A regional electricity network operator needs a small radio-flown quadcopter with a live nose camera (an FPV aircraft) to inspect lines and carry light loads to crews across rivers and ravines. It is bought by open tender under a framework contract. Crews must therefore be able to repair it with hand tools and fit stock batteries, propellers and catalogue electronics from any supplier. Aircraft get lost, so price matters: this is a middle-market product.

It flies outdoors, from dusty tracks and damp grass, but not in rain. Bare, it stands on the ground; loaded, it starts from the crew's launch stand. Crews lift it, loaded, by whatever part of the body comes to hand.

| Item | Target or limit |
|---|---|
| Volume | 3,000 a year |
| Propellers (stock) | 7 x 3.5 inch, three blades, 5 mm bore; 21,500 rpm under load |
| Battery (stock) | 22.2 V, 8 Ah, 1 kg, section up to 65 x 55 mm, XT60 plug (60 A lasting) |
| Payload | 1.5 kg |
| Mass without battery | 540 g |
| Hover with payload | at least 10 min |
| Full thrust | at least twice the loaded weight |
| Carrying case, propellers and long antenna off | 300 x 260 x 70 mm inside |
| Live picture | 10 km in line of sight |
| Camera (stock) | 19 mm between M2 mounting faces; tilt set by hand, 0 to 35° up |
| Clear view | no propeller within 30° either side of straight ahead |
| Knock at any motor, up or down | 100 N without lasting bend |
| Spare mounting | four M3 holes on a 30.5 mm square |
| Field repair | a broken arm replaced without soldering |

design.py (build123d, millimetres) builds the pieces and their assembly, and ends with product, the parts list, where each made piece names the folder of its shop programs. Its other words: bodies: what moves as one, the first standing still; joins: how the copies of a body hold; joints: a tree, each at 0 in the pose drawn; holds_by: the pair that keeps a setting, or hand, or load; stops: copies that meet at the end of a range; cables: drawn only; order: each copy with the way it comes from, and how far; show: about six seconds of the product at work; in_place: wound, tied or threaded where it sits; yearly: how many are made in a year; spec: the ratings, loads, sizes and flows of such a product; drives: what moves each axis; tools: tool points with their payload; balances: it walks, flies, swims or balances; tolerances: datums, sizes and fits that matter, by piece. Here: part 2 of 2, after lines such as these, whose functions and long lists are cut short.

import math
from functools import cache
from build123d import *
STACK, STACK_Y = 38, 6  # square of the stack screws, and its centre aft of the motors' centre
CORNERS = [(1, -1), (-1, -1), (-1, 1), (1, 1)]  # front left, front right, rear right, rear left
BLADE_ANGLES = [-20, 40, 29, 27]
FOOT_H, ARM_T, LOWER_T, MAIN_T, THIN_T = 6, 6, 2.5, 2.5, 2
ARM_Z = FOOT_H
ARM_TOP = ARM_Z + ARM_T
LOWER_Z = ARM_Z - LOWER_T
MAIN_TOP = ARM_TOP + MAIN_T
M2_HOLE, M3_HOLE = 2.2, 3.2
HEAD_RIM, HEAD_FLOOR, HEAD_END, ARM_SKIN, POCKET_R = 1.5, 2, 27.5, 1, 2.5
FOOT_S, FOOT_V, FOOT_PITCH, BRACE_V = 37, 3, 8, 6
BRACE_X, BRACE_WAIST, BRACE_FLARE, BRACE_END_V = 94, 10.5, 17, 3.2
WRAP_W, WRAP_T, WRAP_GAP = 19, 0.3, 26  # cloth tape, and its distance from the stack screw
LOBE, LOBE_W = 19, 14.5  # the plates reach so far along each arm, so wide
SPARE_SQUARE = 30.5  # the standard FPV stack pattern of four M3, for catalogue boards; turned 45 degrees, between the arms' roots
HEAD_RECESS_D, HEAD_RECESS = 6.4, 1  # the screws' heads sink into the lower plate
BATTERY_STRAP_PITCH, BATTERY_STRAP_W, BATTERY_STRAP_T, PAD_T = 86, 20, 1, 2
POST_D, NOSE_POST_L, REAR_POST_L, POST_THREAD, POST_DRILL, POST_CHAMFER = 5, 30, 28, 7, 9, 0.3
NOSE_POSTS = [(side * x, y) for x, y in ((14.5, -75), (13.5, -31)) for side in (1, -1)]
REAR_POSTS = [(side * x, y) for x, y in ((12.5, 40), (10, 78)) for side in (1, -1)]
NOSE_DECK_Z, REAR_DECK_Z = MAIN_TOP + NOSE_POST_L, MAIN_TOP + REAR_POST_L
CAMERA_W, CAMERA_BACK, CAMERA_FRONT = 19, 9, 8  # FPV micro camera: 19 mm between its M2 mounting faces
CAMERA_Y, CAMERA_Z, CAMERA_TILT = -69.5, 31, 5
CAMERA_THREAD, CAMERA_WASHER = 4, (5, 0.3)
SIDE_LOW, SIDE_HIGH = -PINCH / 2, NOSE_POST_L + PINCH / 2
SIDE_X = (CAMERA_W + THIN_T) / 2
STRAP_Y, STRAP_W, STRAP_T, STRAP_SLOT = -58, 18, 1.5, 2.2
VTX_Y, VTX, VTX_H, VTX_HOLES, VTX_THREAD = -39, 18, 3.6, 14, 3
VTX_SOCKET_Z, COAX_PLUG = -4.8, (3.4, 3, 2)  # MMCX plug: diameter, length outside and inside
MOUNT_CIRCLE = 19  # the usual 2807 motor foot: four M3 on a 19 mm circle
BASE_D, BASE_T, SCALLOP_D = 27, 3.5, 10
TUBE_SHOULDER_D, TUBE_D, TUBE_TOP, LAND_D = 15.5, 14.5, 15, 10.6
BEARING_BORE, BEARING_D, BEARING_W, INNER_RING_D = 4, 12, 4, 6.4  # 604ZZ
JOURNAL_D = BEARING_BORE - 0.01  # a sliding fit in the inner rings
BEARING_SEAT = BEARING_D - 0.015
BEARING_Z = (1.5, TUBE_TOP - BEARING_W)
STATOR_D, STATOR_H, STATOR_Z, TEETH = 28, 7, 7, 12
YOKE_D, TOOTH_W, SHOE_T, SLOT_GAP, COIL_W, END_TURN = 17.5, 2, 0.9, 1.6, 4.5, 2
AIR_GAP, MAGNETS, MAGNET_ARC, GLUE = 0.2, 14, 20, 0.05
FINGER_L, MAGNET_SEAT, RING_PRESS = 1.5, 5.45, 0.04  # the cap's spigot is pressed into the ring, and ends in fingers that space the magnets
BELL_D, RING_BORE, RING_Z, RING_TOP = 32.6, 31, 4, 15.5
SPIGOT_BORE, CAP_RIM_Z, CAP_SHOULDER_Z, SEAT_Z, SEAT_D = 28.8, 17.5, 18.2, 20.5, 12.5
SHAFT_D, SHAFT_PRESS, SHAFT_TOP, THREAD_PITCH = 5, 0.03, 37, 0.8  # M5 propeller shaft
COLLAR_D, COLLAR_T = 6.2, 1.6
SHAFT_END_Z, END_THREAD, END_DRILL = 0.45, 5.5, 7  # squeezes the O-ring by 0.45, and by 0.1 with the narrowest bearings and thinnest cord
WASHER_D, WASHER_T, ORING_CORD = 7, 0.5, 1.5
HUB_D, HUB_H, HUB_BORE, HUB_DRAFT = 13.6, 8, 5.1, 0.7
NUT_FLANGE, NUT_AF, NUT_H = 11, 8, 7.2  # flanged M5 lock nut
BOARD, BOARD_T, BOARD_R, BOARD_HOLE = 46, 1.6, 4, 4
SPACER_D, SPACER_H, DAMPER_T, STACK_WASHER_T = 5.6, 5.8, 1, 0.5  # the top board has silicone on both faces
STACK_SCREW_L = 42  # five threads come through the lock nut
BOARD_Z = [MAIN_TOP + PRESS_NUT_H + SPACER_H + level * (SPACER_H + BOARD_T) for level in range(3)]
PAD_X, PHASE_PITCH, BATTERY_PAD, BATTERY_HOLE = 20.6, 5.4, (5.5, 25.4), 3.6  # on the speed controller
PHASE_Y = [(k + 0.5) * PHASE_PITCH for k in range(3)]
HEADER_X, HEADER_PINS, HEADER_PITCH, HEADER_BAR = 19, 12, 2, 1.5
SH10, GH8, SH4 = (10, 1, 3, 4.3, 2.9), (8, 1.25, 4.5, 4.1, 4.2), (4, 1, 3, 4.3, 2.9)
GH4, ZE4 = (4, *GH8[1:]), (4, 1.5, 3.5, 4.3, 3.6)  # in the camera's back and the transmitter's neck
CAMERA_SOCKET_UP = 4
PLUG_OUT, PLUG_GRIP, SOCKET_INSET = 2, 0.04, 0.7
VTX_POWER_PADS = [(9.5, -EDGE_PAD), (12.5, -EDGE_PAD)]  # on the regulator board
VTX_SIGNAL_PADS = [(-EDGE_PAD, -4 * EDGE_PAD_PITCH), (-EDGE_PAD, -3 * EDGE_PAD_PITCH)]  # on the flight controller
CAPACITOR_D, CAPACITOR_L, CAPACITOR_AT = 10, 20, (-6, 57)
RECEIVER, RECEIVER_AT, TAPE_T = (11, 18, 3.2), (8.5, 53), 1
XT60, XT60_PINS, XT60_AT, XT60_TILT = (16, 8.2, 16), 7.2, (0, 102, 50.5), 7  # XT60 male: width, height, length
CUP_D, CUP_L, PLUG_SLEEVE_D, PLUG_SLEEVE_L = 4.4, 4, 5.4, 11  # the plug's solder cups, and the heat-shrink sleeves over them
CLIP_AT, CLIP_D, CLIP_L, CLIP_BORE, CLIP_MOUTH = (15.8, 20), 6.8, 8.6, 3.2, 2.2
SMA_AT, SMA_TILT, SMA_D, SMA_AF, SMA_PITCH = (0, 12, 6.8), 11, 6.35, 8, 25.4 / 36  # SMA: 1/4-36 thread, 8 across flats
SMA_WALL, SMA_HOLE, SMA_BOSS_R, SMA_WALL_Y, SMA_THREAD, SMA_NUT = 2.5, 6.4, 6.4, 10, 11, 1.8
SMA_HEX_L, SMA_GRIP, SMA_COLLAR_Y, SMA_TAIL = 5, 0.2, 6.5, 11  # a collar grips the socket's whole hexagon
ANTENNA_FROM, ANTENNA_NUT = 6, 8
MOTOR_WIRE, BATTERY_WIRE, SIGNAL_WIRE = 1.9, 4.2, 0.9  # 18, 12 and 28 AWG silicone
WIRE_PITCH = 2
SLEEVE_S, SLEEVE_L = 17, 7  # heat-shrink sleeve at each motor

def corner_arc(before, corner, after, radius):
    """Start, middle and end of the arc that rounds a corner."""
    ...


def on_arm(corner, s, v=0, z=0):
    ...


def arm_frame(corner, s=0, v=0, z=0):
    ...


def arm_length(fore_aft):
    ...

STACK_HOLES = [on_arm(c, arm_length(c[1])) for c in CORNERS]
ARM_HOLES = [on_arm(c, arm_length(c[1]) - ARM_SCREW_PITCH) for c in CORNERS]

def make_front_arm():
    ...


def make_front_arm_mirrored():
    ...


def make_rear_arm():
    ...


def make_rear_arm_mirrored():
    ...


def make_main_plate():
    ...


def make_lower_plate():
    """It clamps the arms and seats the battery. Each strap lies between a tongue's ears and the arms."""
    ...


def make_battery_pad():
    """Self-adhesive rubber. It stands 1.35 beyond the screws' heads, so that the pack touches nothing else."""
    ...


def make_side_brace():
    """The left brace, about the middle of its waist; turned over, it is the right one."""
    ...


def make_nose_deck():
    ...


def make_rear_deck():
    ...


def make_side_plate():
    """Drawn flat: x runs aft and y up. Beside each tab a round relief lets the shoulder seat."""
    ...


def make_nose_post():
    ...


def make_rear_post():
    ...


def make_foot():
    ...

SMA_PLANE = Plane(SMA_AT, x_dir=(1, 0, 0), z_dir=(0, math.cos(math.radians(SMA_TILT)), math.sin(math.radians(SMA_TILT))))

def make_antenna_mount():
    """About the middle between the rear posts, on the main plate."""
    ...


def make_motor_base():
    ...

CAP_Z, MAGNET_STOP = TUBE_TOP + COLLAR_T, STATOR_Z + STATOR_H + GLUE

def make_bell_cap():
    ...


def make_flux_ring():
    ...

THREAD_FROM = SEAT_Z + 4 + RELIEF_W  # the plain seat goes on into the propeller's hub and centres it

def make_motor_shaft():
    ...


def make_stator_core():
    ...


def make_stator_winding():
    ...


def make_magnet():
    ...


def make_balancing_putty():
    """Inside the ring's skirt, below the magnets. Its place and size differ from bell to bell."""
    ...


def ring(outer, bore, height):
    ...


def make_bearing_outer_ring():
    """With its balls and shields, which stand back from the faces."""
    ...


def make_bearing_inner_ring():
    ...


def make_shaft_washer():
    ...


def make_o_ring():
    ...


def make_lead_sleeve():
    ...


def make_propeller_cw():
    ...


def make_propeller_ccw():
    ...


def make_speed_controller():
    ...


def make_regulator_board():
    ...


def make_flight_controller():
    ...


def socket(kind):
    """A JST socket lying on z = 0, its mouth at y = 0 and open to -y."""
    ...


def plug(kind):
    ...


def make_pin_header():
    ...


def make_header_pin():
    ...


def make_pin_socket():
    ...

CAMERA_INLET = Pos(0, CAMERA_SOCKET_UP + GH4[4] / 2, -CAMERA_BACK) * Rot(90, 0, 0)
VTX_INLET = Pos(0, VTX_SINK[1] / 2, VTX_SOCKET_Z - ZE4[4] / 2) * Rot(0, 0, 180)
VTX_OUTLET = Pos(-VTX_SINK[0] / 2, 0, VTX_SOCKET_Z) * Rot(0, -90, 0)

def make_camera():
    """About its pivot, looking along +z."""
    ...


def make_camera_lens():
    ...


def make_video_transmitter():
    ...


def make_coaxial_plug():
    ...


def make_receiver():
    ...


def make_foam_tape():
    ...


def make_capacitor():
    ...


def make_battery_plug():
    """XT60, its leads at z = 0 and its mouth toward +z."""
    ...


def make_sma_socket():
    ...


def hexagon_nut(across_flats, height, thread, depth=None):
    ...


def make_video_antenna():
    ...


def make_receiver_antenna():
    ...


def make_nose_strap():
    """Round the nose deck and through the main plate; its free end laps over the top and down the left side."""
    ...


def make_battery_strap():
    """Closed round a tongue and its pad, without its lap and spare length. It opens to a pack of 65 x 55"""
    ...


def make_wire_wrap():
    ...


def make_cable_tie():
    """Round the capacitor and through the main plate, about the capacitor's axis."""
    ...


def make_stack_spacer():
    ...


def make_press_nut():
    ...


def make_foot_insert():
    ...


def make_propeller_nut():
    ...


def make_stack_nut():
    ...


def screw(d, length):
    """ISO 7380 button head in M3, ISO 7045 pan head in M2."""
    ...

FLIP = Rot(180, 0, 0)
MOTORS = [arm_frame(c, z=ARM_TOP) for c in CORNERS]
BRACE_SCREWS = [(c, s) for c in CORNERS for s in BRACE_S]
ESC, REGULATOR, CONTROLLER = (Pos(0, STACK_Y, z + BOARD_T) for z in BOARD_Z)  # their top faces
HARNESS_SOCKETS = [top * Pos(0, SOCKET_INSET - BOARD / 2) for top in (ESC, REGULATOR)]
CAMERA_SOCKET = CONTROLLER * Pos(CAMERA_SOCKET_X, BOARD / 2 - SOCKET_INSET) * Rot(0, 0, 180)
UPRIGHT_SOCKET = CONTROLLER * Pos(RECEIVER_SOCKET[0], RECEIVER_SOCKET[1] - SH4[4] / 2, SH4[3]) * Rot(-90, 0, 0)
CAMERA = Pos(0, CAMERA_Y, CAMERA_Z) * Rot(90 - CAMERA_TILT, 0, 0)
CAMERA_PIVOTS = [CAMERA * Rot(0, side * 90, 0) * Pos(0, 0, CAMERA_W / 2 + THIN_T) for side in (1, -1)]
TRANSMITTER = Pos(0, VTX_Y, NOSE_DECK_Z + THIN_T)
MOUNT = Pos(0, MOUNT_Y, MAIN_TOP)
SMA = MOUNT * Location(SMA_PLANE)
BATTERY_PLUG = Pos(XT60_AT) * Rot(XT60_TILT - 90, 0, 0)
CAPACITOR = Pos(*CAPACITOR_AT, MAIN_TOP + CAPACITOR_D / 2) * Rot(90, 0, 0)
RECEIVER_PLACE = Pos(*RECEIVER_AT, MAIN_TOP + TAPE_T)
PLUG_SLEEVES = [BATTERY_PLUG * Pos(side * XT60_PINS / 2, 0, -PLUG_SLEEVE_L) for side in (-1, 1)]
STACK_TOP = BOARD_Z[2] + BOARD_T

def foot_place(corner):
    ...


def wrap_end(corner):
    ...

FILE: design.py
def propeller_place(k):
    return Pos(on_arm(CORNERS[k], 0, 0, ARM_TOP + SEAT_Z)) * Rot(0, 0, BLADE_ANGLES[k])


if __name__ == "__main__":
    brace, side_plate, battery_strap, putty = make_side_brace(), make_side_plate(), make_battery_strap(), make_balancing_putty()
    nose_post, rear_post, foot, insert = make_nose_post(), make_rear_post(), make_foot(), make_foot_insert()
    base, cap, flux_ring, shaft, magnet = make_motor_base(), make_bell_cap(), make_flux_ring(), make_motor_shaft(), make_magnet()
    core, winding, outer_ring, inner_ring = make_stator_core(), make_stator_winding(), make_bearing_outer_ring(), make_bearing_inner_ring()
    washer, o_ring, sleeve, wrap, propeller_nut = make_shaft_washer(), make_o_ring(), make_lead_sleeve(), make_wire_wrap(), make_propeller_nut()
    spacer, press_nut, stack_nut, stack_washer = make_stack_spacer(), make_press_nut(), make_stack_nut(), ring(7, M3_HOLE, STACK_WASHER_T)
    damper, plug_sleeve = ring(SPACER_D, 3, DAMPER_T), ring(PLUG_SLEEVE_D, CUP_D, PLUG_SLEEVE_L)
    m3x6, m3x8, m3x12, m3x42, m2x4, m2x5, m2x6, m2x12 = (screw(*size) for size in ((3, 6), (3, 8), (3, 12), (3, STACK_SCREW_L), (2, 4), (2, 5), (2, 6), (2, 12)))
    harness_socket, harness_plug, header_pin, camera_washer = socket(SH10), plug(SH10), make_header_pin(), ring(CAMERA_WASHER[0], M2_HOLE, CAMERA_WASHER[1])
    assembly = Compound(children=[
        Pos(0, 0, ARM_TOP) * make_main_plate(),  # Main plate-1
        Pos(0, 0, LOWER_Z) * make_lower_plate(),  # Lower plate-1
        Pos(0, 0, LOWER_Z - PAD_T) * make_battery_pad(),  # Battery pad-1
        *[Pos(0, STACK_Y + way * BATTERY_STRAP_PITCH / 2, ARM_Z) * Rot(90, 0, 0) * battery_strap for way in (-1, 1)],  # Battery strap
        arm_frame(CORNERS[0], z=ARM_Z) * make_front_arm_mirrored(),  # Front arm mirrored-1
        arm_frame(CORNERS[1], z=ARM_Z) * make_front_arm(),  # Front arm-1
        arm_frame(CORNERS[2], z=ARM_Z) * make_rear_arm_mirrored(),  # Rear arm mirrored-1
        arm_frame(CORNERS[3], z=ARM_Z) * make_rear_arm(),  # Rear arm-1
        Pos(BRACE_X, 0, ARM_TOP) * brace,  # Side brace-1
        Pos(-BRACE_X, 0, ARM_TOP + THIN_T) * Rot(0, 180, 0) * brace,  # Side brace-2
        *[foot_place(c) * foot for c in CORNERS],  # Foot
        *[arm_frame(c, s, BRACE_V, ARM_Z) * insert for c, s in BRACE_SCREWS],  # Foot insert
        *[arm_frame(c, s, BRACE_V, ARM_TOP + THIN_T) * m2x12 for c, s in BRACE_SCREWS],  # Brace screw, nylon patch
        *[Pos(p.X, p.Y, MAIN_TOP) * press_nut for p in STACK_HOLES + ARM_HOLES],  # Press nut
        *[Pos(p.X, p.Y, LOWER_Z + HEAD_RECESS) * FLIP * m3x12 for p in ARM_HOLES],  # Arm screw, thread lock
        *[Pos(p.X, p.Y, LOWER_Z + HEAD_RECESS) * FLIP * m3x42 for p in STACK_HOLES],  # Stack screw
        *[Pos(*p, MAIN_TOP) * nose_post for p in NOSE_POSTS],  # Nose post
        *[Pos(*p, MAIN_TOP) * rear_post for p in REAR_POSTS],  # Rear post
        *[Pos(*p, ARM_TOP) * FLIP * m3x8 for p in NOSE_POSTS + REAR_POSTS],  # Post screw, thread lock
        *[Pos(*p, NOSE_DECK_Z + THIN_T) * m3x8 for p in NOSE_POSTS],  # Post screw, thread lock
        *[Pos(*p, REAR_DECK_Z + THIN_T) * m3x8 for p in REAR_POSTS],  # Post screw, thread lock
        Pos(0, 0, NOSE_DECK_Z) * make_nose_deck(),  # Nose deck-1
        Pos(0, 0, REAR_DECK_Z) * make_rear_deck(),  # Rear deck-1
        *[Pos(side * SIDE_X - THIN_T / 2, 0, MAIN_TOP) * Location(Plane.YZ) * side_plate for side in (1, -1)],  # Side plate
        CAMERA * make_camera(),  # Camera-1
        CAMERA * make_camera_lens(),  # Camera lens-1
        CAMERA * CAMERA_INLET * plug(GH4),  # Camera lead plug-1
        *[pivot * camera_washer for pivot in CAMERA_PIVOTS],  # Camera washer
        *[pivot * Pos(0, 0, CAMERA_WASHER[1]) * m2x6 for pivot in CAMERA_PIVOTS],  # Camera screw, nylon patch
        TRANSMITTER * make_video_transmitter(),  # Video transmitter-1
        *[TRANSMITTER * Pos(x * VTX_HOLES / 2, y * VTX_HOLES / 2, -THIN_T) * FLIP * m2x4 for x, y in CORNERS],  # Transmitter screw, thread lock
        TRANSMITTER * VTX_INLET * plug(ZE4),  # Transmitter plug-1
        TRANSMITTER * VTX_OUTLET * make_coaxial_plug(),  # Coaxial plug-1
        Pos(0, STRAP_Y, ARM_TOP) * Rot(90, 0, 0) * make_nose_strap(),  # Nose strap-1
        *[m * base for m in MOTORS],  # Motor base
        *[m * Rot(0, 0, 45 + 90 * k) * Pos(MOUNT_CIRCLE / 2, 0, -HEAD_FLOOR) * FLIP * m3x6 for m in MOTORS for k in range(4)],  # Motor screw, thread lock
        *[m * core for m in MOTORS],  # Motor stator
        *[m * winding for m in MOTORS],  # Motor winding
        *[m * Pos(0, 0, z) * outer_ring for m in MOTORS for z in BEARING_Z],  # Bearing outer ring
        *[m * Pos(0, 0, z) * inner_ring for m in MOTORS for z in BEARING_Z],  # Bearing inner ring
        *[m * shaft for m in MOTORS],  # Motor shaft
        *[m * cap for m in MOTORS],  # Bell cap
        *[m * flux_ring for m in MOTORS],  # Flux ring
        *[m * Rot(0, 0, k * 360 / MAGNETS) * magnet for m in MOTORS for k in range(MAGNETS)],  # Rotor magnet
        *[m * putty for m in MOTORS],  # Balancing putty
        *[m * Pos(0, 0, (SHAFT_END_Z + BEARING_Z[0]) / 2) * o_ring for m in MOTORS],  # O-ring
        *[m * Pos(0, 0, SHAFT_END_Z - WASHER_T) * washer for m in MOTORS],  # Shaft washer
        *[m * Pos(0, 0, SHAFT_END_Z - WASHER_T) * FLIP * m2x5 for m in MOTORS],  # Shaft screw, thread lock
        *[m * Pos(SLEEVE_S, 0) * sleeve for m in MOTORS],  # Lead sleeve
        *[arm_frame(c, wrap_end(c) - WRAP_W / 2, 0, ARM_TOP) * Location(Plane.YZ) * wrap for c in CORNERS],  # Wire wrap
        *[propeller_place(k) * make_propeller_cw() for k in (0, 2)],  # Propeller CW
        *[propeller_place(k) * make_propeller_ccw() for k in (1, 3)],  # Propeller CCW
        *[m * Pos(0, 0, SEAT_Z + HUB_H) * propeller_nut for m in MOTORS],  # Propeller nut
        *[Pos(p.X, p.Y, z - SPACER_H) * spacer for z in BOARD_Z for p in STACK_HOLES],  # Stack spacer
        Pos(0, STACK_Y, BOARD_Z[0]) * make_speed_controller(),  # Speed controller-1
        Pos(0, STACK_Y, BOARD_Z[1]) * make_regulator_board(),  # Regulator board-1
        Pos(0, STACK_Y, BOARD_Z[2]) * make_flight_controller(),  # Flight controller-1
        *[Pos(p.X, p.Y, STACK_TOP) * damper for p in STACK_HOLES],  # Damping washer
        *[Pos(p.X, p.Y, STACK_TOP + DAMPER_T) * stack_washer for p in STACK_HOLES],  # Stack washer
        *[Pos(p.X, p.Y, STACK_TOP + DAMPER_T + STACK_WASHER_T) * stack_nut for p in STACK_HOLES],  # Stack nut
        REGULATOR * Pos(HEADER_X, 0) * make_pin_header(),  # Pin header-1
        *[REGULATOR * Pos(HEADER_X, (k - (HEADER_PINS - 1) / 2) * HEADER_PITCH) * Rot(0, 0, 180 * k) * header_pin for k in range(HEADER_PINS)],  # Header pin
        REGULATOR * Pos(HEADER_X, 0) * make_pin_socket(),  # Pin socket-1
        *[place * harness_socket for place in HARNESS_SOCKETS],  # Harness socket
        *[place * harness_plug for place in HARNESS_SOCKETS],  # Harness plug
        CAMERA_SOCKET * socket(GH8),  # Camera socket-1
        CAMERA_SOCKET * plug(GH8),  # Camera plug-1
        UPRIGHT_SOCKET * socket(SH4),  # Receiver socket-1
        UPRIGHT_SOCKET * plug(SH4),  # Receiver plug-1
        Pos(*RECEIVER_AT, MAIN_TOP) * make_foam_tape(),  # Foam tape-1
        RECEIVER_PLACE * make_receiver(),  # Receiver-1
        CAPACITOR * make_capacitor(),  # Capacitor-1
        CAPACITOR * make_cable_tie(),  # Cable tie-1
        BATTERY_PLUG * make_battery_plug(),  # Battery plug-1
        PLUG_SLEEVES[0] * plug_sleeve,  # Red sleeve-1
        PLUG_SLEEVES[1] * plug_sleeve,  # Black sleeve-1
        MOUNT * make_antenna_mount(),  # Antenna mount-1
        SMA * make_sma_socket(),  # SMA socket-1
        SMA * Pos(0, 0, SMA_WALL) * hexagon_nut(SMA_AF, SMA_NUT, SMA_D),  # SMA nut-1
        SMA * Pos(0, 0, ANTENNA_FROM) * hexagon_nut(SMA_AF, ANTENNA_NUT, SMA_D, SMA_THREAD - ANTENNA_FROM + 0.6),  # Antenna plug-1
        SMA * Pos(0, 0, ANTENNA_FROM) * make_video_antenna(),  # Video antenna-1
        MOUNT * Pos(0, CLIP_AT[1]) * Rot(0, 90, 0) * make_receiver_antenna(),  # Receiver antenna-1
    ])


# ================================================================ wiring
def at(place, x=0, y=0, z=0):
    return (place * Pos(x, y, z)).position


def cable(d, colour, points, bodies=("frame", "frame")):
    """A cable through the points; its first point is on the first of the bodies."""
    points = [Vector(p) for p in points]
    ways = [((b - p).normalized() if b != p else Vector()) + ((p - a).normalized() if a != p else Vector())
            for a, p, b in zip(points[:1] + points, points, points[1:] + points[-1:])]
    return {"d": d, "finish": colour, "through": [[bodies[k > 0], [round(v, 2) for v in p], [round(v, 3) for v in way.normalized()]] for k, (p, way) in enumerate(zip(points, ways))]}


def curve(points, start, end, step=3):
    """Points at even steps on a smooth curve that leaves along start and arrives along end."""
    spline = Edge.make_spline([Vector(p) for p in points], [Vector(start).normalized(), Vector(end).normalized()])
    count = max(round(spline.length / step), 3)
    return [spline @ (k / count) for k in range(count + 1)]


def bent(corners, radius, step=2):
    """Points at even steps on straight runs joined by bends of one radius."""
    corners = [Vector(p) for p in corners]
    arcs = [corner_arc(*three, radius) for three in zip(corners, corners[1:], corners[2:])]
    runs = zip(corners[:1] + [arc[2] for arc in arcs], [arc[0] for arc in arcs] + corners[-1:])
    path = Wire([Edge.make_line(*run) for run in runs] + [Edge.make_three_point_arc(*arc) for arc in arcs])
    count = round(path.length / step)
    return [path @ (k / count) for k in range(count + 1)]


def twisted(colours, path, pitch, turns, body="frame"):
    """Four signal wires that leave one row of pins along x, close up to a square, twist, and open into another such row."""
    last, across, frames = len(path) - 1, Vector(1, 0, 0), []
    for k in range(last + 1):
        along = (path[min(k + 1, last)] - path[max(k - 1, 0)]).normalized()
        across = (across - along * across.dot(along)).normalized()
        frames.append((across, along.cross(across), min(k / 8, (last - k) / 8, 1)))
    twist, weights = 2 * math.pi * turns + math.atan2(frames[-1][1].X, frames[-1][0].X), [closed ** 2 for _, _, closed in frames]
    wires, half = [[] for _ in colours], SIGNAL_WIRE / 2 + 0.05
    for k, (u, v, closed) in enumerate(frames):
        turn, ease = twist * sum(weights[:k]) / sum(weights), (1 - math.cos(math.pi * closed)) / 2
        u, v = u * math.cos(turn) + v * math.sin(turn), v * math.cos(turn) - u * math.sin(turn)
        for n, wire in enumerate(wires):
            wire.append(path[k] + u * ((1 - ease) * pitch * (n - 1.5) + ease * half * (1 if n > 1 else -1)) + v * (ease ** 0.5 * half * (1 if n % 2 else -1)))
    return [cable(SIGNAL_WIRE, colour + " rubber", wire, (body, "frame")) for colour, wire in zip(colours, wires)]


def motor_lead(corner, phase):
    """From the winding through the sleeve, along the arm under the wrap, and up to its pad."""
    side, fore_aft = corner
    v, lying, length = (1 - phase) * WIRE_PITCH, ARM_TOP + MOTOR_WIRE / 2 + 0.1, arm_length(fore_aft)
    along = on_arm(corner, 1) - on_arm(corner, 0)
    pad = at(ESC, side * PAD_X, fore_aft * PHASE_Y[phase], MOTOR_WIRE / 2 + 0.1)
    out = [(9.8, STATOR_Z - END_TURN - 0.4), (12.4, 2.5), (SLEEVE_S, WIRE_PITCH / 2 + WRAP_T), (SLEEVE_S + SLEEVE_L / 2, WIRE_PITCH / 2 + WRAP_T), (SLEEVE_S + SLEEVE_L + 1, WIRE_PITCH / 2 + WRAP_T)]
    run = [on_arm(corner, s, v, ARM_TOP + z) for s, z in out] + [on_arm(corner, s, v, lying) for s in (FOOT_S, wrap_end(corner) - WRAP_W, wrap_end(corner) - 3)]
    rise = [on_arm(corner, wrap_end(corner), v, lying), on_arm(corner, length - LOBE + 1, v * 1.1 + 1.2, MAIN_TOP + 2.2),
            pad + Vector(side * (7 + 1.4 * (2 - phase)), fore_aft * (5.5 + 0.6 * (2 - phase)), -1.4), pad]
    return cable(MOTOR_WIRE, "black rubber", run + curve(rise, along, (-side, -0.25 * fore_aft, 0)))


def battery_lead(side, colour):
    x, tilt = side * (BATTERY_WIRE / 2 + 0.1), math.radians(XT60_TILT)
    points = [at(ESC, side * BATTERY_PAD[0], BATTERY_PAD[1] + 1, BATTERY_WIRE / 2), (side * 3.2, 43.5, 34.5), (x, 53, 44), (x, 66, 47.6), (x, 76, 48), at(PLUG_SLEEVES[side > 0])]
    return cable(BATTERY_WIRE, colour, curve(points, (0, 1, 0.25), (0, math.cos(tilt), math.sin(tilt)), 5) + [at(BATTERY_PLUG, side * XT60_PINS / 2, 0, -CUP_L)])


def harness_wire(pin, colour):
    low, high = (at(place, (pin - (SH10[0] - 1) / 2) * SH10[1], -PLUG_OUT, SH10[4] / 2) for place in HARNESS_SOCKETS)
    return cable(SIGNAL_WIRE, colour + " rubber", bent([low, low - Vector(0, 4.2, 0), high - Vector(0, 4.2, 0), high], 3.6, 1))


def capacitor_lead(side, colour):
    points = [at(ESC, side * BATTERY_PAD[0], BATTERY_PAD[1] + 1, -BOARD_T - 0.6), at(CAPACITOR, side * 2.5, 0, CAPACITOR_L / 2)]
    return cable(1.2, colour, curve(points, (0, 1, 0), (0, 1, 0)))


def transmitter_wire(k, colour, pad, between, arrive):
    start = at(TRANSMITTER * VTX_INLET, (k - 1.5) * ZE4[1], -PLUG_OUT, ZE4[4] / 2)
    return cable(SIGNAL_WIRE, colour + " rubber", curve([start, *between, pad + Vector(0, 0, SIGNAL_WIRE / 2)], (0, 1, 0), arrive))


BAY_Z = BOARD_Z[1] - 1.9  # where the camera harness runs between the two lower boards
SMA_WAY, PLUG_WAY, CAMERA_WAY = SMA_PLANE.z_dir, Plane(BATTERY_PLUG).z_dir, Plane(CAMERA).z_dir
COAX_Z = MAIN_TOP + 1.2
CAMERA_PINS, RECEIVER_PADS = at(CAMERA_SOCKET, -2 * GH8[1], -PLUG_OUT, GH8[4] / 2), at(RECEIVER_PLACE, 0, 3 - RECEIVER[1] / 2, RECEIVER[2])
# Supply rails
#   battery 22.2 V (25.2 full): XT60, two 12 AWG leads, speed controller, capacitor. A loaded hover takes 30 A. Rated torque on all motors
#     is 4 x 24 A at 16,200 rpm, pulsed at 65 to 80 %: 62 to 77 A, which the board's copper bears for good. Full throttle takes 169 A, within the
#     plug's 180 A burst rating. The flight controller reads the shunt and holds the mean over 10 s to the plug's 60 A; at 185 A the shunt's
#     signal shuts all four bridges through their over-current inputs.
#   battery, 0.75 A (1.3 A at 15 V) behind a 2 A fuse: speed controller, ten-wire harness with two 1 A contacts a pole, regulator board
#   9 V, 1.4 A from a 3 A converter that the flight controller switches: regulator board, two wires, plug, video transmitter
#   5 V, 0.7 A from a 3 A converter: regulator board, pin header, flight controller; from its sockets to camera and receiver
#   3.3 V, 0.2 A: on the flight controller, for processor, inertial sensor, barometer and log memory
# Each motor, 24 A rated and 42 A at most: one bridge of the speed controller, three 18 AWG leads. Its throttle signal comes from the flight controller
#   through header and harness; rotor position is read from back EMF. The motors stop by the radio's arming switch or failsafe, and by pulling the XT60.
# The stack is open and cooled by the flight: at rated torque the speed controller loses 22 W, and warms 40 K in 25 m/s and 53 K in 10 m/s.
# The transmitter's 9.6 W go into its fins, and through the nose deck and its posts into the frame: about 50 K in still air, 20 K in flight.
# Camera: four twisted wires, a plug at each end. Receiver: four twisted wires from the upright socket. Each antenna: one coaxial lead;
#   the receiver's second aerial is a wire under the front left wrap.
cables = [
    *[motor_lead(c, phase) for c in CORNERS for phase in range(3)],
    battery_lead(-1, "#d8452a rubber"), battery_lead(1, "black rubber"),
    capacitor_lead(-1, "red rubber"), capacitor_lead(1, "black rubber"),
    *[harness_wire(pin, colour) for pin, colour in enumerate(("black", "black", "red", "red", "white", "yellow", "green", "blue", "orange", "grey"))],
    *twisted(("red", "black", "yellow", "white"), bent(
        [at(CAMERA, 0, CAMERA_SOCKET_UP, -CAMERA_BACK - out) for out in (PLUG_OUT, PLUG_OUT + 4.5)] +
        [(13, -46, 30), (7.6, -31, BAY_Z), (11, -12, BAY_Z), (25.5, -1, BAY_Z), (25.5, 12, BAY_Z), (12, 20, BAY_Z),
         (10.5, 37, BAY_Z), CAMERA_PINS + Vector(0, 6.7, 0), CAMERA_PINS], 6), GH8[1], 4, "camera"),
    *twisted(("red", "black", "yellow", "green"), bent(
        [at(UPRIGHT_SOCKET, 0, -PLUG_OUT, SH4[4] / 2), at(UPRIGHT_SOCKET, 0, -PLUG_OUT - 4, SH4[4] / 2), (-10, 29, 58), (-13, 41, 56), (-20, 52, 47), (-19, 53, 35),
         RECEIVER_PADS + Vector(0, 0, 12), RECEIVER_PADS], 6.5), SH4[1], 5),
    *[transmitter_wire(k, colour, at(REGULATOR, *pad), [(pad[0] - 3, -24, 37 - k)], (0, 1, -0.2)) for k, (colour, pad) in enumerate(zip(("red", "black"), VTX_POWER_PADS[::-1]))],
    *[transmitter_wire(2 + k, colour, at(CONTROLLER, *pad), [(-9, -23.2 - 1.2 * k, 41), (-21 - 1.4 * k, -20 - k, 41), (-26.5 - 2.2 * k, -12 + k, 40.5)], (1, 0.4, -0.2))
      for k, (colour, pad) in enumerate(zip(("red", "white"), VTX_SIGNAL_PADS))],
    cable(1.4, "black rubber", bent([at(TRANSMITTER * VTX_OUTLET, z=COAX_PLUG[1]), at(TRANSMITTER * VTX_OUTLET, z=COAX_PLUG[1] + 7), (-7.5, -32, COAX_Z), (1.6, -10, COAX_Z),
                                     (1.6, 66, COAX_Z), at(SMA, z=-SMA_TAIL - 4), at(SMA, z=-SMA_TAIL)], 6, 3)),
    cable(SIGNAL_WIRE, "black rubber", bent([at(RECEIVER_PLACE, 0, -RECEIVER[1] / 2, 1.5), (RECEIVER_AT[0], -16, MAIN_TOP + 2.5), (12, -24.5, 25),
                                             *[on_arm(CORNERS[0], wrap_end(CORNERS[0]) - s, -3.7, ARM_TOP + z) for s, z in ((-2, 0.6), (WRAP_W - 2, 0.6))]], 3, 3)),
    cable(1.1, "black rubber", curve([at(RECEIVER_PLACE, -3, RECEIVER[1] / 2, 1.5), (3.6, 70, 15.8), (1, 77, 15.3), (0, 87, 13.4), at(MOUNT, 0, CLIP_AT[1] - 1.5, -1)], (0, 1, 0), (0, 1, 0.05), 4)),
]


# ================================================================ product
def copies(piece, first, last=None):
    return [f"{piece}-{n}" for n in range(first, (last or first) + 1)]


def thread(male, d, pitch, start, end):
    return {"male": male, "d": d, "pitch": pitch, "from": list(start), "to": list(end)}


def made(name, material, finish, **more):
    return {name: {"folder": name.lower().replace(" ", "_"), "material": material, "finish": finish, **more}}


def bought(what, material, finish, grams, **more):
    return {"bought": what, "material": material, "finish": finish, "grams": grams, **more}


def put(names, way=(0, 0, 1), travel=50):
    return {"put": [names] if isinstance(names, str) else names, "from": list(way), "travel": travel}


def post_threads(length):
    return [thread(False, 3, 0.5, (0, 0, 0), (0, 0, POST_THREAD)), thread(False, 3, 0.5, (0, 0, length), (0, 0, length - POST_THREAD))]


BELOW = (0, 0, -1)
ROTORS = ["front left rotor", "front right rotor", "rear right rotor", "rear left rotor"]
ARMS = ["Front arm mirrored-1", "Front arm-1", "Rear arm mirrored-1", "Rear arm-1"]
PROPELLERS = ["Propeller CW-1", "Propeller CCW-1", "Propeller CW-2", "Propeller CCW-2"]
# An arm has 23 to 28 N/mm and rings at 90 to 100 Hz; full thrust gives 54 MPa. A knock of 100 N gives 235 MPa in an arm and 190 in the main plate, which yield at 500.
ALLOY, LAMINATE = "aluminium 7075-T6", "phenolic laminate"
LAMINATE_LOOK, BLACK_ANODISED, BLACK_STEEL = "#1f2022 plastic", "black anodised", "blackened steel"
MOTOR = "brushless outrunner motor kit 2807, 1350 KV, 25.2 V, 45 A: wound stator 28 x 7 with 12 slots, 14 N52H arc magnets"
PROPELLER = "FPV propeller 7035, 7 x 3.5 inch, three blades, {}, 5 mm bore, polycarbonate"
BEARING = "ball bearing 604ZZ, 4 x 12 x 4"
CAMERA_UNIT = "FPV micro camera 19 x 19, 1500 TVL, 5 V 0.6 W, M12 lens, brass thread inserts"
HEADER = "pin header 1 x 12, 2 mm pitch, surface mount"
ANTENNA = "video antenna 5.8 GHz, circular polarised, 100 mm, SMA plug"
CAMERA_RANGE = (-17.3 - CAMERA_TILT, 40.6 - CAMERA_TILT)  # the lens meets the main plate and the nose deck


def magnets(n):
    return copies("Rotor magnet", MAGNETS * (n - 1) + 1, MAGNETS * n)


def bearing_rings(which, n):
    return copies(f"Bearing {which} ring", 2 * n - 1, 2 * n)


def rotor(n):
    single = ("Motor shaft", "Bell cap", "Flux ring", "O-ring", "Shaft washer", "Shaft screw, thread lock", "Propeller nut", "Balancing putty")
    return [f"{piece}-{n}" for piece in single] + magnets(n) + bearing_rings("inner", n) + [PROPELLERS[n - 1]]


def motor_joins(n):
    # Outer rings and flux ring are pressed with retaining compound. The shaft slides in the inner rings, which its collar and the squeezed
    # O-ring press toward each other, so the bell lifts off once its screw is out
    return [[f"Motor stator-{n}", f"Motor base-{n}", "glue"], [f"Bell cap-{n}", f"Motor shaft-{n}", "press"], [f"Flux ring-{n}", f"Bell cap-{n}", "press"],
            *[[m, f"Flux ring-{n}", "glue"] for m in [*magnets(n), f"Balancing putty-{n}"]], *[[r, f"Motor base-{n}", "press"] for r in bearing_rings("outer", n)],
            *[[r, f"Motor shaft-{n}", "press"] for r in bearing_rings("inner", n)], [f"Wire wrap-{n}", ARMS[n - 1], "glue"]]


def motor_steps(n):
    (low_outer, high_outer), (low_inner, high_inner) = bearing_rings("outer", n), bearing_rings("inner", n)
    return [{"group": f"motor {n}", "steps": [
        put(f"Motor base-{n}"), put([low_outer, low_inner], BELOW, 10), put([high_outer, high_inner], travel=10), put([f"Motor stator-{n}", f"Motor winding-{n}"], travel=15),
        # Each magnet slides into its seat between two fingers. Once the glue has cured, the bell is spun and balanced with putty to 0.06 g mm (G6.3).
        {"group": f"bell {n}", "steps": [put(f"Motor shaft-{n}"), put(f"Bell cap-{n}", travel=25), put(f"Flux ring-{n}", BELOW, 20), put(magnets(n), BELOW, 15),
                                         put(f"Balancing putty-{n}", BELOW, 10)]},
        put(f"@bell {n}", travel=25), put(f"O-ring-{n}", BELOW, 5), put(f"Shaft washer-{n}", BELOW, 5), put(f"Shaft screw, thread lock-{n}", BELOW, 10)]},
        put(f"@motor {n}", travel=20), put(copies("Motor screw, thread lock", 4 * n - 3, 4 * n), BELOW, 15)]


product = {
    "name": "7-inch long range FPV quadcopter",
    "yearly": 3000,
    "pieces": {
        **made("Main plate", ALLOY, BLACK_ANODISED), **made("Lower plate", ALLOY, BLACK_ANODISED), **made("Nose deck", ALLOY, BLACK_ANODISED),
        **made("Front arm", ALLOY, BLACK_ANODISED), **made("Front arm mirrored", ALLOY, BLACK_ANODISED),
        **made("Rear arm", ALLOY, BLACK_ANODISED), **made("Rear arm mirrored", ALLOY, BLACK_ANODISED),
        **made("Side brace", "FR4", LAMINATE_LOOK), **made("Rear deck", LAMINATE, LAMINATE_LOOK), **made("Side plate", LAMINATE, LAMINATE_LOOK),
        **made("Battery pad", "rubber EPDM", "black rubber"),
        **made("Nose post", "aluminium 6061-T6", BLACK_ANODISED, threads=post_threads(NOSE_POST_L)),
        **made("Rear post", "aluminium 6061-T6", BLACK_ANODISED, threads=post_threads(REAR_POST_L)),
        **made("Foot", "TPU", "black rubber"), **made("Antenna mount", "TPU", "black rubber"),
        **made("Motor base", "aluminium 7075-T6", BLACK_ANODISED), **made("Bell cap", "aluminium 7075-T6", BLACK_ANODISED),
        **made("Flux ring", "mild steel S235", "black paint"),
        **made("Motor shaft", "stainless steel 420", "stainless steel", threads=[
            thread(True, SHAFT_D, THREAD_PITCH, (0, 0, THREAD_FROM), (0, 0, SHAFT_TOP)), thread(False, 2, 0.4, (0, 0, SHAFT_END_Z), (0, 0, SHAFT_END_Z + END_THREAD))]),
        **made("Speed controller", "FR4", "black plastic"), **made("Regulator board", "FR4", "black plastic"), **made("Flight controller", "FR4", "black plastic"),
        # The propellers are the catalogue size 7035, balanced by their maker: a wearing part that the pilot buys again by that code.
        "Propeller CW": bought(PROPELLER.format("clockwise"), "PC", "#38393c plastic", 7),
        "Propeller CCW": bought(PROPELLER.format("anticlockwise"), "PC", "#38393c plastic", 7),
        "Motor stator": bought(MOTOR, "electrical steel", "dark grey paint", 11),
        "Motor winding": bought(MOTOR, "copper", "copper", 11),
        "Rotor magnet": bought(MOTOR, "NdFeB", "nickel", 0.35),
        "Bearing outer ring": bought(BEARING, "bearing steel", "steel", 1.6),
        "Bearing inner ring": bought(BEARING, "bearing steel", "steel", 0.6),
        "Balancing putty": bought("two-part epoxy balancing putty", "epoxy", "#3f6fb5 plastic", 0.01),
        "O-ring": {"bought": "ORING 4x1.5"},
        "Shaft washer": bought("washer M2, 2.2 x 7 x 0.5, brass", "brass", "brass", 0.1),
        "Shaft screw, thread lock": {"bought": "ISO7045 M2x5"},
        "Motor screw, thread lock": {"bought": "ISO7380 M3x6", "finish": BLACK_STEEL},
        "Propeller nut": bought("propeller lock nut M5, nylon insert, 11 mm flange", "steel", BLACK_STEEL, 1.8, threads=[thread(False, SHAFT_D, THREAD_PITCH, (0, 0, 0), (0, 0, NUT_H))]),
        "Lead sleeve": bought("heat-shrink sleeve 5 mm, on the motor leads", "polyolefin rubber", "black rubber", 0.1),
        "Wire wrap": bought("adhesive cloth tape 19 mm", "fabric", "black fabric", 0.4),
        "Press nut": {"bought": "CLINCH M3", "finish": BLACK_STEEL},
        "Foot insert": {"bought": "INSERT M2x4"},
        "Brace screw, nylon patch": {"bought": "ISO7045 M2x12"},
        "Arm screw, thread lock": {"bought": "ISO7380 M3x12", "finish": BLACK_STEEL},
        "Stack screw": bought("button head stack screw M3 x 42, class 10.9", "steel", BLACK_STEEL, 2.3, threads=[thread(True, 3, 0.5, (0, 0, 0), (0, 0, -STACK_SCREW_L))]),
        "Post screw, thread lock": {"bought": "ISO7380 M3x8", "finish": BLACK_STEEL},
        "Camera screw, nylon patch": {"bought": "ISO7045 M2x6", "finish": BLACK_STEEL},
        "Camera washer": {"bought": "ISO7089 M2", "finish": BLACK_STEEL},
        "Transmitter screw, thread lock": {"bought": "ISO7045 M2x4", "finish": BLACK_STEEL},
        "Stack washer": {"bought": "NYLON M3", "finish": "black plastic"},
        "Stack nut": {"bought": "ISO10511 M3", "finish": BLACK_STEEL},

        "Stack spacer": bought("vibration damping grommet spacer M3 x 5.8, for a 4 mm hole", "silicone", "#d9ae3e rubber", 0.15),
        "Damping washer": bought("vibration damping washer M3, 1 mm", "silicone", "black rubber", 0.02),
        "Camera": bought(CAMERA_UNIT, "ABS", "black plastic", 9, threads=[
            thread(False, 2, 0.4, (side * CAMERA_W / 2, 0, 0), (side * (CAMERA_W / 2 - CAMERA_THREAD), 0, 0)) for side in (1, -1)]),
        "Camera lens": bought(CAMERA_UNIT, "glass", "#2a1d22 plastic", 1),
        "Video transmitter": bought("video transmitter 5.8 GHz, 3 W output, 9 V, with shield and heat sink", "aluminium", "aluminium", 13, threads=[
            thread(False, 2, 0.4, (x * VTX_HOLES / 2, y * VTX_HOLES / 2, 0), (x * VTX_HOLES / 2, y * VTX_HOLES / 2, VTX_THREAD)) for x, y in CORNERS]),
        "Nose strap": bought("hook-and-loop strap 18 x 200", "fabric", "#1d1d26 fabric", 4),
        "Battery strap": bought("hook-and-loop strap 20 x 500, non-slip", "fabric", "black fabric", 8),
        "Camera lead plug": bought("JST GH plug, 4 ways", "PA6", "#e8e0cc plastic", 0.1),
        "Transmitter plug": bought("JST ZE plug, 4 ways, 2 A", "PA6", "white plastic", 0.1),
        "Coaxial plug": bought("MMCX plug on a coaxial lead", "brass", "gold", 0.3),
        "Red sleeve": bought("adhesive-lined heat-shrink sleeve 6 mm, red", "polyolefin rubber", "#d8452a rubber", 0.1),
        "Black sleeve": bought("adhesive-lined heat-shrink sleeve 6 mm, black", "polyolefin rubber", "black rubber", 0.1),
        "Pin header": bought(HEADER, "PA6", "black plastic", 0.1),
        "Header pin": {"bought": HEADER, "material": "brass", "finish": "tin"},
        "Pin socket": bought("pin socket 1 x 12, 2 mm pitch, surface mount", "PA6", "black plastic", 0.5),
        "Harness socket": bought("JST SH socket, 10 ways, side entry", "PA6", "#e8e0cc plastic", 0.2),
        "Harness plug": bought("JST SH plug, 10 ways", "PA6", "white plastic", 0.1),
        "Camera socket": bought("JST GH socket, 8 ways, side entry", "PA6", "#e8e0cc plastic", 0.4),
        "Camera plug": bought("JST GH plug, 8 ways", "PA6", "#e8e0cc plastic", 0.2),
        "Receiver socket": bought("JST SH socket, 4 ways, top entry", "PA6", "white plastic", 0.1),
        "Receiver plug": bought("JST SH plug, 4 ways", "PA6", "white plastic", 0.1),
        "Foam tape": bought("double-sided foam tape 1 mm", "foam", "black foam", 0.1),
        "Receiver": bought("radio control receiver 915 MHz, 5 V 0.5 W, in a clear sleeve", "FR4", "#c9a659 plastic", 2),
        "Capacitor": bought("low-ESR electrolytic capacitor 1000 uF 35 V, 10 x 20", "aluminium", "black plastic", 3),
        "Cable tie": bought("cable tie 2.5 x 100, nylon, 80 N", "PA6", "black plastic", 0.3, flexible=True),
        "Battery plug": bought("XT60 battery plug, male, 60 A", "PA6", "#f2c12e plastic", 4),
        "SMA socket": bought("SMA bulkhead socket on a coaxial lead", "brass", "gold", 3, threads=[thread(True, SMA_D, SMA_PITCH, (0, 0, 0), (0, 0, SMA_THREAD))]),
        "SMA nut": bought("SMA panel nut 1/4-36", "brass", "nickel", 0.4, threads=[thread(False, SMA_D, SMA_PITCH, (0, 0, 0), (0, 0, SMA_NUT))]),
        "Antenna plug": bought(ANTENNA, "brass", "nickel", 2.5, threads=[thread(False, SMA_D, SMA_PITCH, (0, 0, 0), (0, 0, SMA_THREAD - ANTENNA_FROM + 0.6))]),
        "Video antenna": bought(ANTENNA, "ABS", "black plastic", 6),
        "Receiver antenna": bought("T dipole antenna 915 MHz, 96 mm, on a coaxial lead", "PVC", "black plastic", 3),
    },
    "bodies": {"frame": ["Main plate-1"], **{name: rotor(n) for n, name in enumerate(ROTORS, 1)}, "camera": ["Camera-1", "Camera lens-1", "Camera lead plug-1", *copies("Camera screw, nylon patch", 1, 2)]},
    "joins": [
        # The nuts are clinched into the plate, and the knurled inserts are melted in; both are drawn smooth
        *[[nut, "Main plate-1", "press"] for nut in copies("Press nut", 1, 8)],
        *[[f"Foot insert-{k + 1}", f"Foot-{k // 2 + 1}", "press"] for k in range(8)],
        *[join for n in range(1, 5) for join in motor_joins(n)],
        ["Harness socket-1", "Speed controller-1", "solder"], ["Harness socket-2", "Regulator board-1", "solder"],
        *[[pin, "Regulator board-1", "solder"] for pin in copies("Header pin", 1, HEADER_PINS)],
        *[[part, "Flight controller-1", "solder"] for part in ("Pin socket-1", "Camera socket-1", "Receiver socket-1")],
        # The SH plugs hold by their friction ribs, the others by their latches
        *[[f"{name} plug-{n}", f"{name} socket-{n}", "press"] for name, n in (("Harness", 1), ("Harness", 2), ("Camera", 1), ("Receiver", 1))],
        ["Camera lead plug-1", "Camera-1", "press"], *[[part, "Video transmitter-1", "press"] for part in ("Transmitter plug-1", "Coaxial plug-1")],
        *[[sleeve, "Battery plug-1", "glue"] for sleeve in ("Red sleeve-1", "Black sleeve-1")],
        ["Battery pad-1", "Lower plate-1", "glue"], *[[strap, "Lower plate-1", "tie"] for strap in copies("Battery strap", 1, 2)],
        ["Foam tape-1", "Main plate-1", "glue"], ["Receiver-1", "Foam tape-1", "glue"],
        ["Cable tie-1", "Capacitor-1", "tie"], ["Nose strap-1", "Nose deck-1", "tie"],
        *[["Antenna mount-1", rear, "press"] for rear in copies("Rear post", 3, 4)], ["Receiver antenna-1", "Antenna mount-1", "snap"],
    ],
    "joints": [
        *[{"name": name, "type": "hinge", "on": "frame", "moves": name, "at": list(on_arm(c, 0, 0, ARM_TOP + STATOR_Z)), "axis": [0, 0, 1]} for name, c in zip(ROTORS, CORNERS)],
        {"name": "camera tilt", "type": "hinge", "on": "frame", "moves": "camera", "at": [0, CAMERA_Y, CAMERA_Z], "axis": [-1, 0, 0], "range": CAMERA_RANGE,
         "holds_by": ["Camera screw, nylon patch-1", "Side plate-1"]},
    ],
    "stops": [{"joint": "camera tilt", "at": end, "between": ["Camera-1", plate]} for end, plate in zip(CAMERA_RANGE, ("Main plate-1", "Nose deck-1"))],
    "drives": [{"joint": name, "by": [f"Motor stator-{n}", magnets(n)[0]], "rated": 0.17, "peak": 0.3, "speed": 21500 * 6} for n, name in enumerate(ROTORS, 1)],
    # Two straps draw battery and payload against the pad; the aircraft comes without them, and when loaded it starts from a stand.
    # The pack's lead comes up between the rear posts, and the plug is turned down to it
    "tools": [{"on": "Lower plate-1", "at": [0, STACK_Y, LOWER_Z], "payload_kg": 1.5}],
    "balances": True,
    "cables": cables,
    "order": [
        put("Main plate-1"), put(copies("Press nut", 1, 8), travel=5),
        put(copies("Nose post", 1, 4) + copies("Rear post", 1, 4), travel=10), put(copies("Post screw, thread lock", 1, 8), BELOW, 12),
        put(ARMS, BELOW, 10), put("Lower plate-1", BELOW, 10), put(copies("Arm screw, thread lock", 1, 4), BELOW, 20), put(copies("Stack screw", 1, 4), BELOW, 45),
        put("Battery pad-1", BELOW, 10), {"put": copies("Battery strap", 1, 2), "in_place": "wound"},
        put(copies("Side brace", 1, 2), travel=10),
        *[step for n in range(1, 5) for step in ({"group": f"foot {n}", "steps": [put(f"Foot-{n}"), put(copies("Foot insert", 2 * n - 1, 2 * n), travel=6)]},
                                                 put(f"@foot {n}", BELOW, 10), put(copies("Brace screw, nylon patch", 2 * n - 1, 2 * n), travel=15))],
        *[step for n in range(1, 5) for step in motor_steps(n)],
        # The sleeves are slid along the motor leads and shrunk
        put(copies("Lead sleeve", 1, 4), travel=10), {"put": copies("Wire wrap", 1, 4), "in_place": "wound"},
        put("Foam tape-1"), put("Receiver-1"), put("Capacitor-1"), {"put": ["Cable tie-1"], "in_place": "tied"},
        put(copies("Stack spacer", 1, 4)),
        {"group": "speed controller", "steps": [put("Speed controller-1"), put("Harness socket-1")]}, put("@speed controller"), put("Harness plug-1", (0, -1, 0), 5),
        # Motor leads, battery leads and capacitor are soldered, and the camera harness is laid across, while this board lies open.
        # The regulator comes with the transmitter's two supply wires soldered on.
        put(copies("Stack spacer", 5, 8)),
        {"group": "regulator", "steps": [put("Regulator board-1"), put(["Harness socket-2", "Pin header-1", *copies("Header pin", 1, HEADER_PINS)])]},
        put("@regulator"), put("Harness plug-2", (0, -1, 0), 5),
        put(copies("Stack spacer", 9, 12)),
        {"group": "flight controller", "steps": [put("Flight controller-1"), put(["Camera socket-1", "Receiver socket-1"]), put("Pin socket-1", BELOW)]}, put("@flight controller"),
        put(copies("Damping washer", 1, 4)), put(copies("Stack washer", 1, 4)), put(copies("Stack nut", 1, 4)), put("Camera plug-1", (0, 1, 0), 4), put("Receiver plug-1", travel=6),
        {"group": "tail", "steps": [put("Antenna mount-1"), put("SMA socket-1", -SMA_WAY, 20), put("SMA nut-1", SMA_WAY, 12), put("Receiver antenna-1", BELOW, 10)]},
        put("@tail"), put("Rear deck-1"), put(copies("Post screw, thread lock", 13, 16)),
        put("Battery plug-1"), put(["Red sleeve-1", "Black sleeve-1"], -PLUG_WAY, 6),
        {"group": "camera", "steps": [put(["Camera-1", "Camera lens-1"]), put("Side plate-1", (1, 0, 0), 10), put("Side plate-2", (-1, 0, 0), 10),
                                      *[put(f"Camera {part}-{n}", (side, 0, 0), 10) for n, side in ((1, 1), (2, -1)) for part in ("washer", "screw, nylon patch")]]}, put("@camera"),
        put("Camera lead plug-1", -CAMERA_WAY, 4),
        # The transmitter is seated on the deck with thermal paste.
        {"group": "nose deck", "steps": [put("Nose deck-1"), put("Video transmitter-1"), put(copies("Transmitter screw, thread lock", 1, 4), BELOW, 20)]},
        put("@nose deck"), put(copies("Post screw, thread lock", 9, 12)),
        # The transmitter's leads are fast to the stack and the tail, and reach it only when the deck is down.
        put("Transmitter plug-1", (0, 1, 0), 6), put("Coaxial plug-1", (-1, 0, 0), 6), {"put": ["Nose strap-1"], "in_place": "wound"},
        put(["Antenna plug-1", "Video antenna-1"], SMA_WAY, 10),
        put(PROPELLERS, travel=20), put(copies("Propeller nut", 1, 4), travel=12),
    ],
    "show": [
        {"move": {"camera tilt": 25}, "seconds": 1},
        {"move": {name: turn * 360 for name, turn in zip(ROTORS, (-1, 1, -1, 1))}, "seconds": 1.5},
        {"move": {name: turn * 2880 for name, turn in zip(ROTORS, (-1, 1, -1, 1))}, "seconds": 3, "steady": True},
        {"move": {"camera tilt": 0}, "seconds": 0.7},
    ],
    "tolerances": {
        "Motor base": {"general": "ISO 2768-fH", "datums": [[BASE_D / 2.5, BASE_D / 4, 0], [BEARING_SEAT / 2, 0, BEARING_W]], "features": [
            *[{"at": [BEARING_SEAT / 2, 0, z + BEARING_W / 2], "size": "JS6", "position": 0.02, "ra": 0.8} for z in BEARING_Z],
            *[{"at": [(LAND_D + BEARING_SEAT) / 4, 0, z], "place": 0.02} for z in (BEARING_Z[0] + BEARING_W, BEARING_Z[1])],
            {"at": [(TUBE_D - GLUE) / 2, 0, STATOR_Z + STATOR_H / 2], "size": "h7", "position": 0.03}]},
        "Motor shaft": {"general": "ISO 2768-fH", "datums": [[(JOURNAL_D + COLLAR_D) / 4, 0, TUBE_TOP], [JOURNAL_D / 2, 0, STATOR_Z]], "features": [
            {"at": [JOURNAL_D / 2, 0, STATOR_Z], "size": "js6", "ra": 0.4}, {"at": [JOURNAL_D / 3, 0, SHAFT_END_Z], "place": 0.02},
            {"at": [(SHAFT_D + SHAFT_PRESS) / 2, 0, SEAT_Z], "size": "h6", "position": 0.02, "ra": 0.8}]},
        "Bell cap": {"general": "ISO 2768-fH", "datums": [[SHAFT_D, 0, CAP_Z], [SHAFT_D / 2, 0, CAP_Z + 2]], "features": [
            {"at": [SHAFT_D / 2, 0, CAP_Z + 2], "size": "H7"}, {"at": [(RING_BORE + RING_PRESS) / 2, 0, RING_TOP - 0.5], "size": "js6", "position": 0.02}]},
        "Flux ring": {"general": "ISO 2768-fH", "datums": [[(RING_BORE + BELL_D) / 4, 0, RING_TOP], [RING_BORE / 2, 0, STATOR_Z]], "features": [
            {"at": [RING_BORE / 2, 0, STATOR_Z], "size": "H7"}]},
        "Side plate": {"datums": [[CAMERA_Y - 8, SIDE_LOW, THIN_T / 2], [CAMERA_Y, 5, 0]], "features": [{"at": [CAMERA_Y - 8, SIDE_HIGH, THIN_T / 2], "place": 0.08}]},
    },
    "spec": {"grams": 540, "volts": 22.2, "rpm": 21500, "use": "outdoor", "mates": [["Main plate-1", f"holes {SPARE_SQUARE}"]]},
}
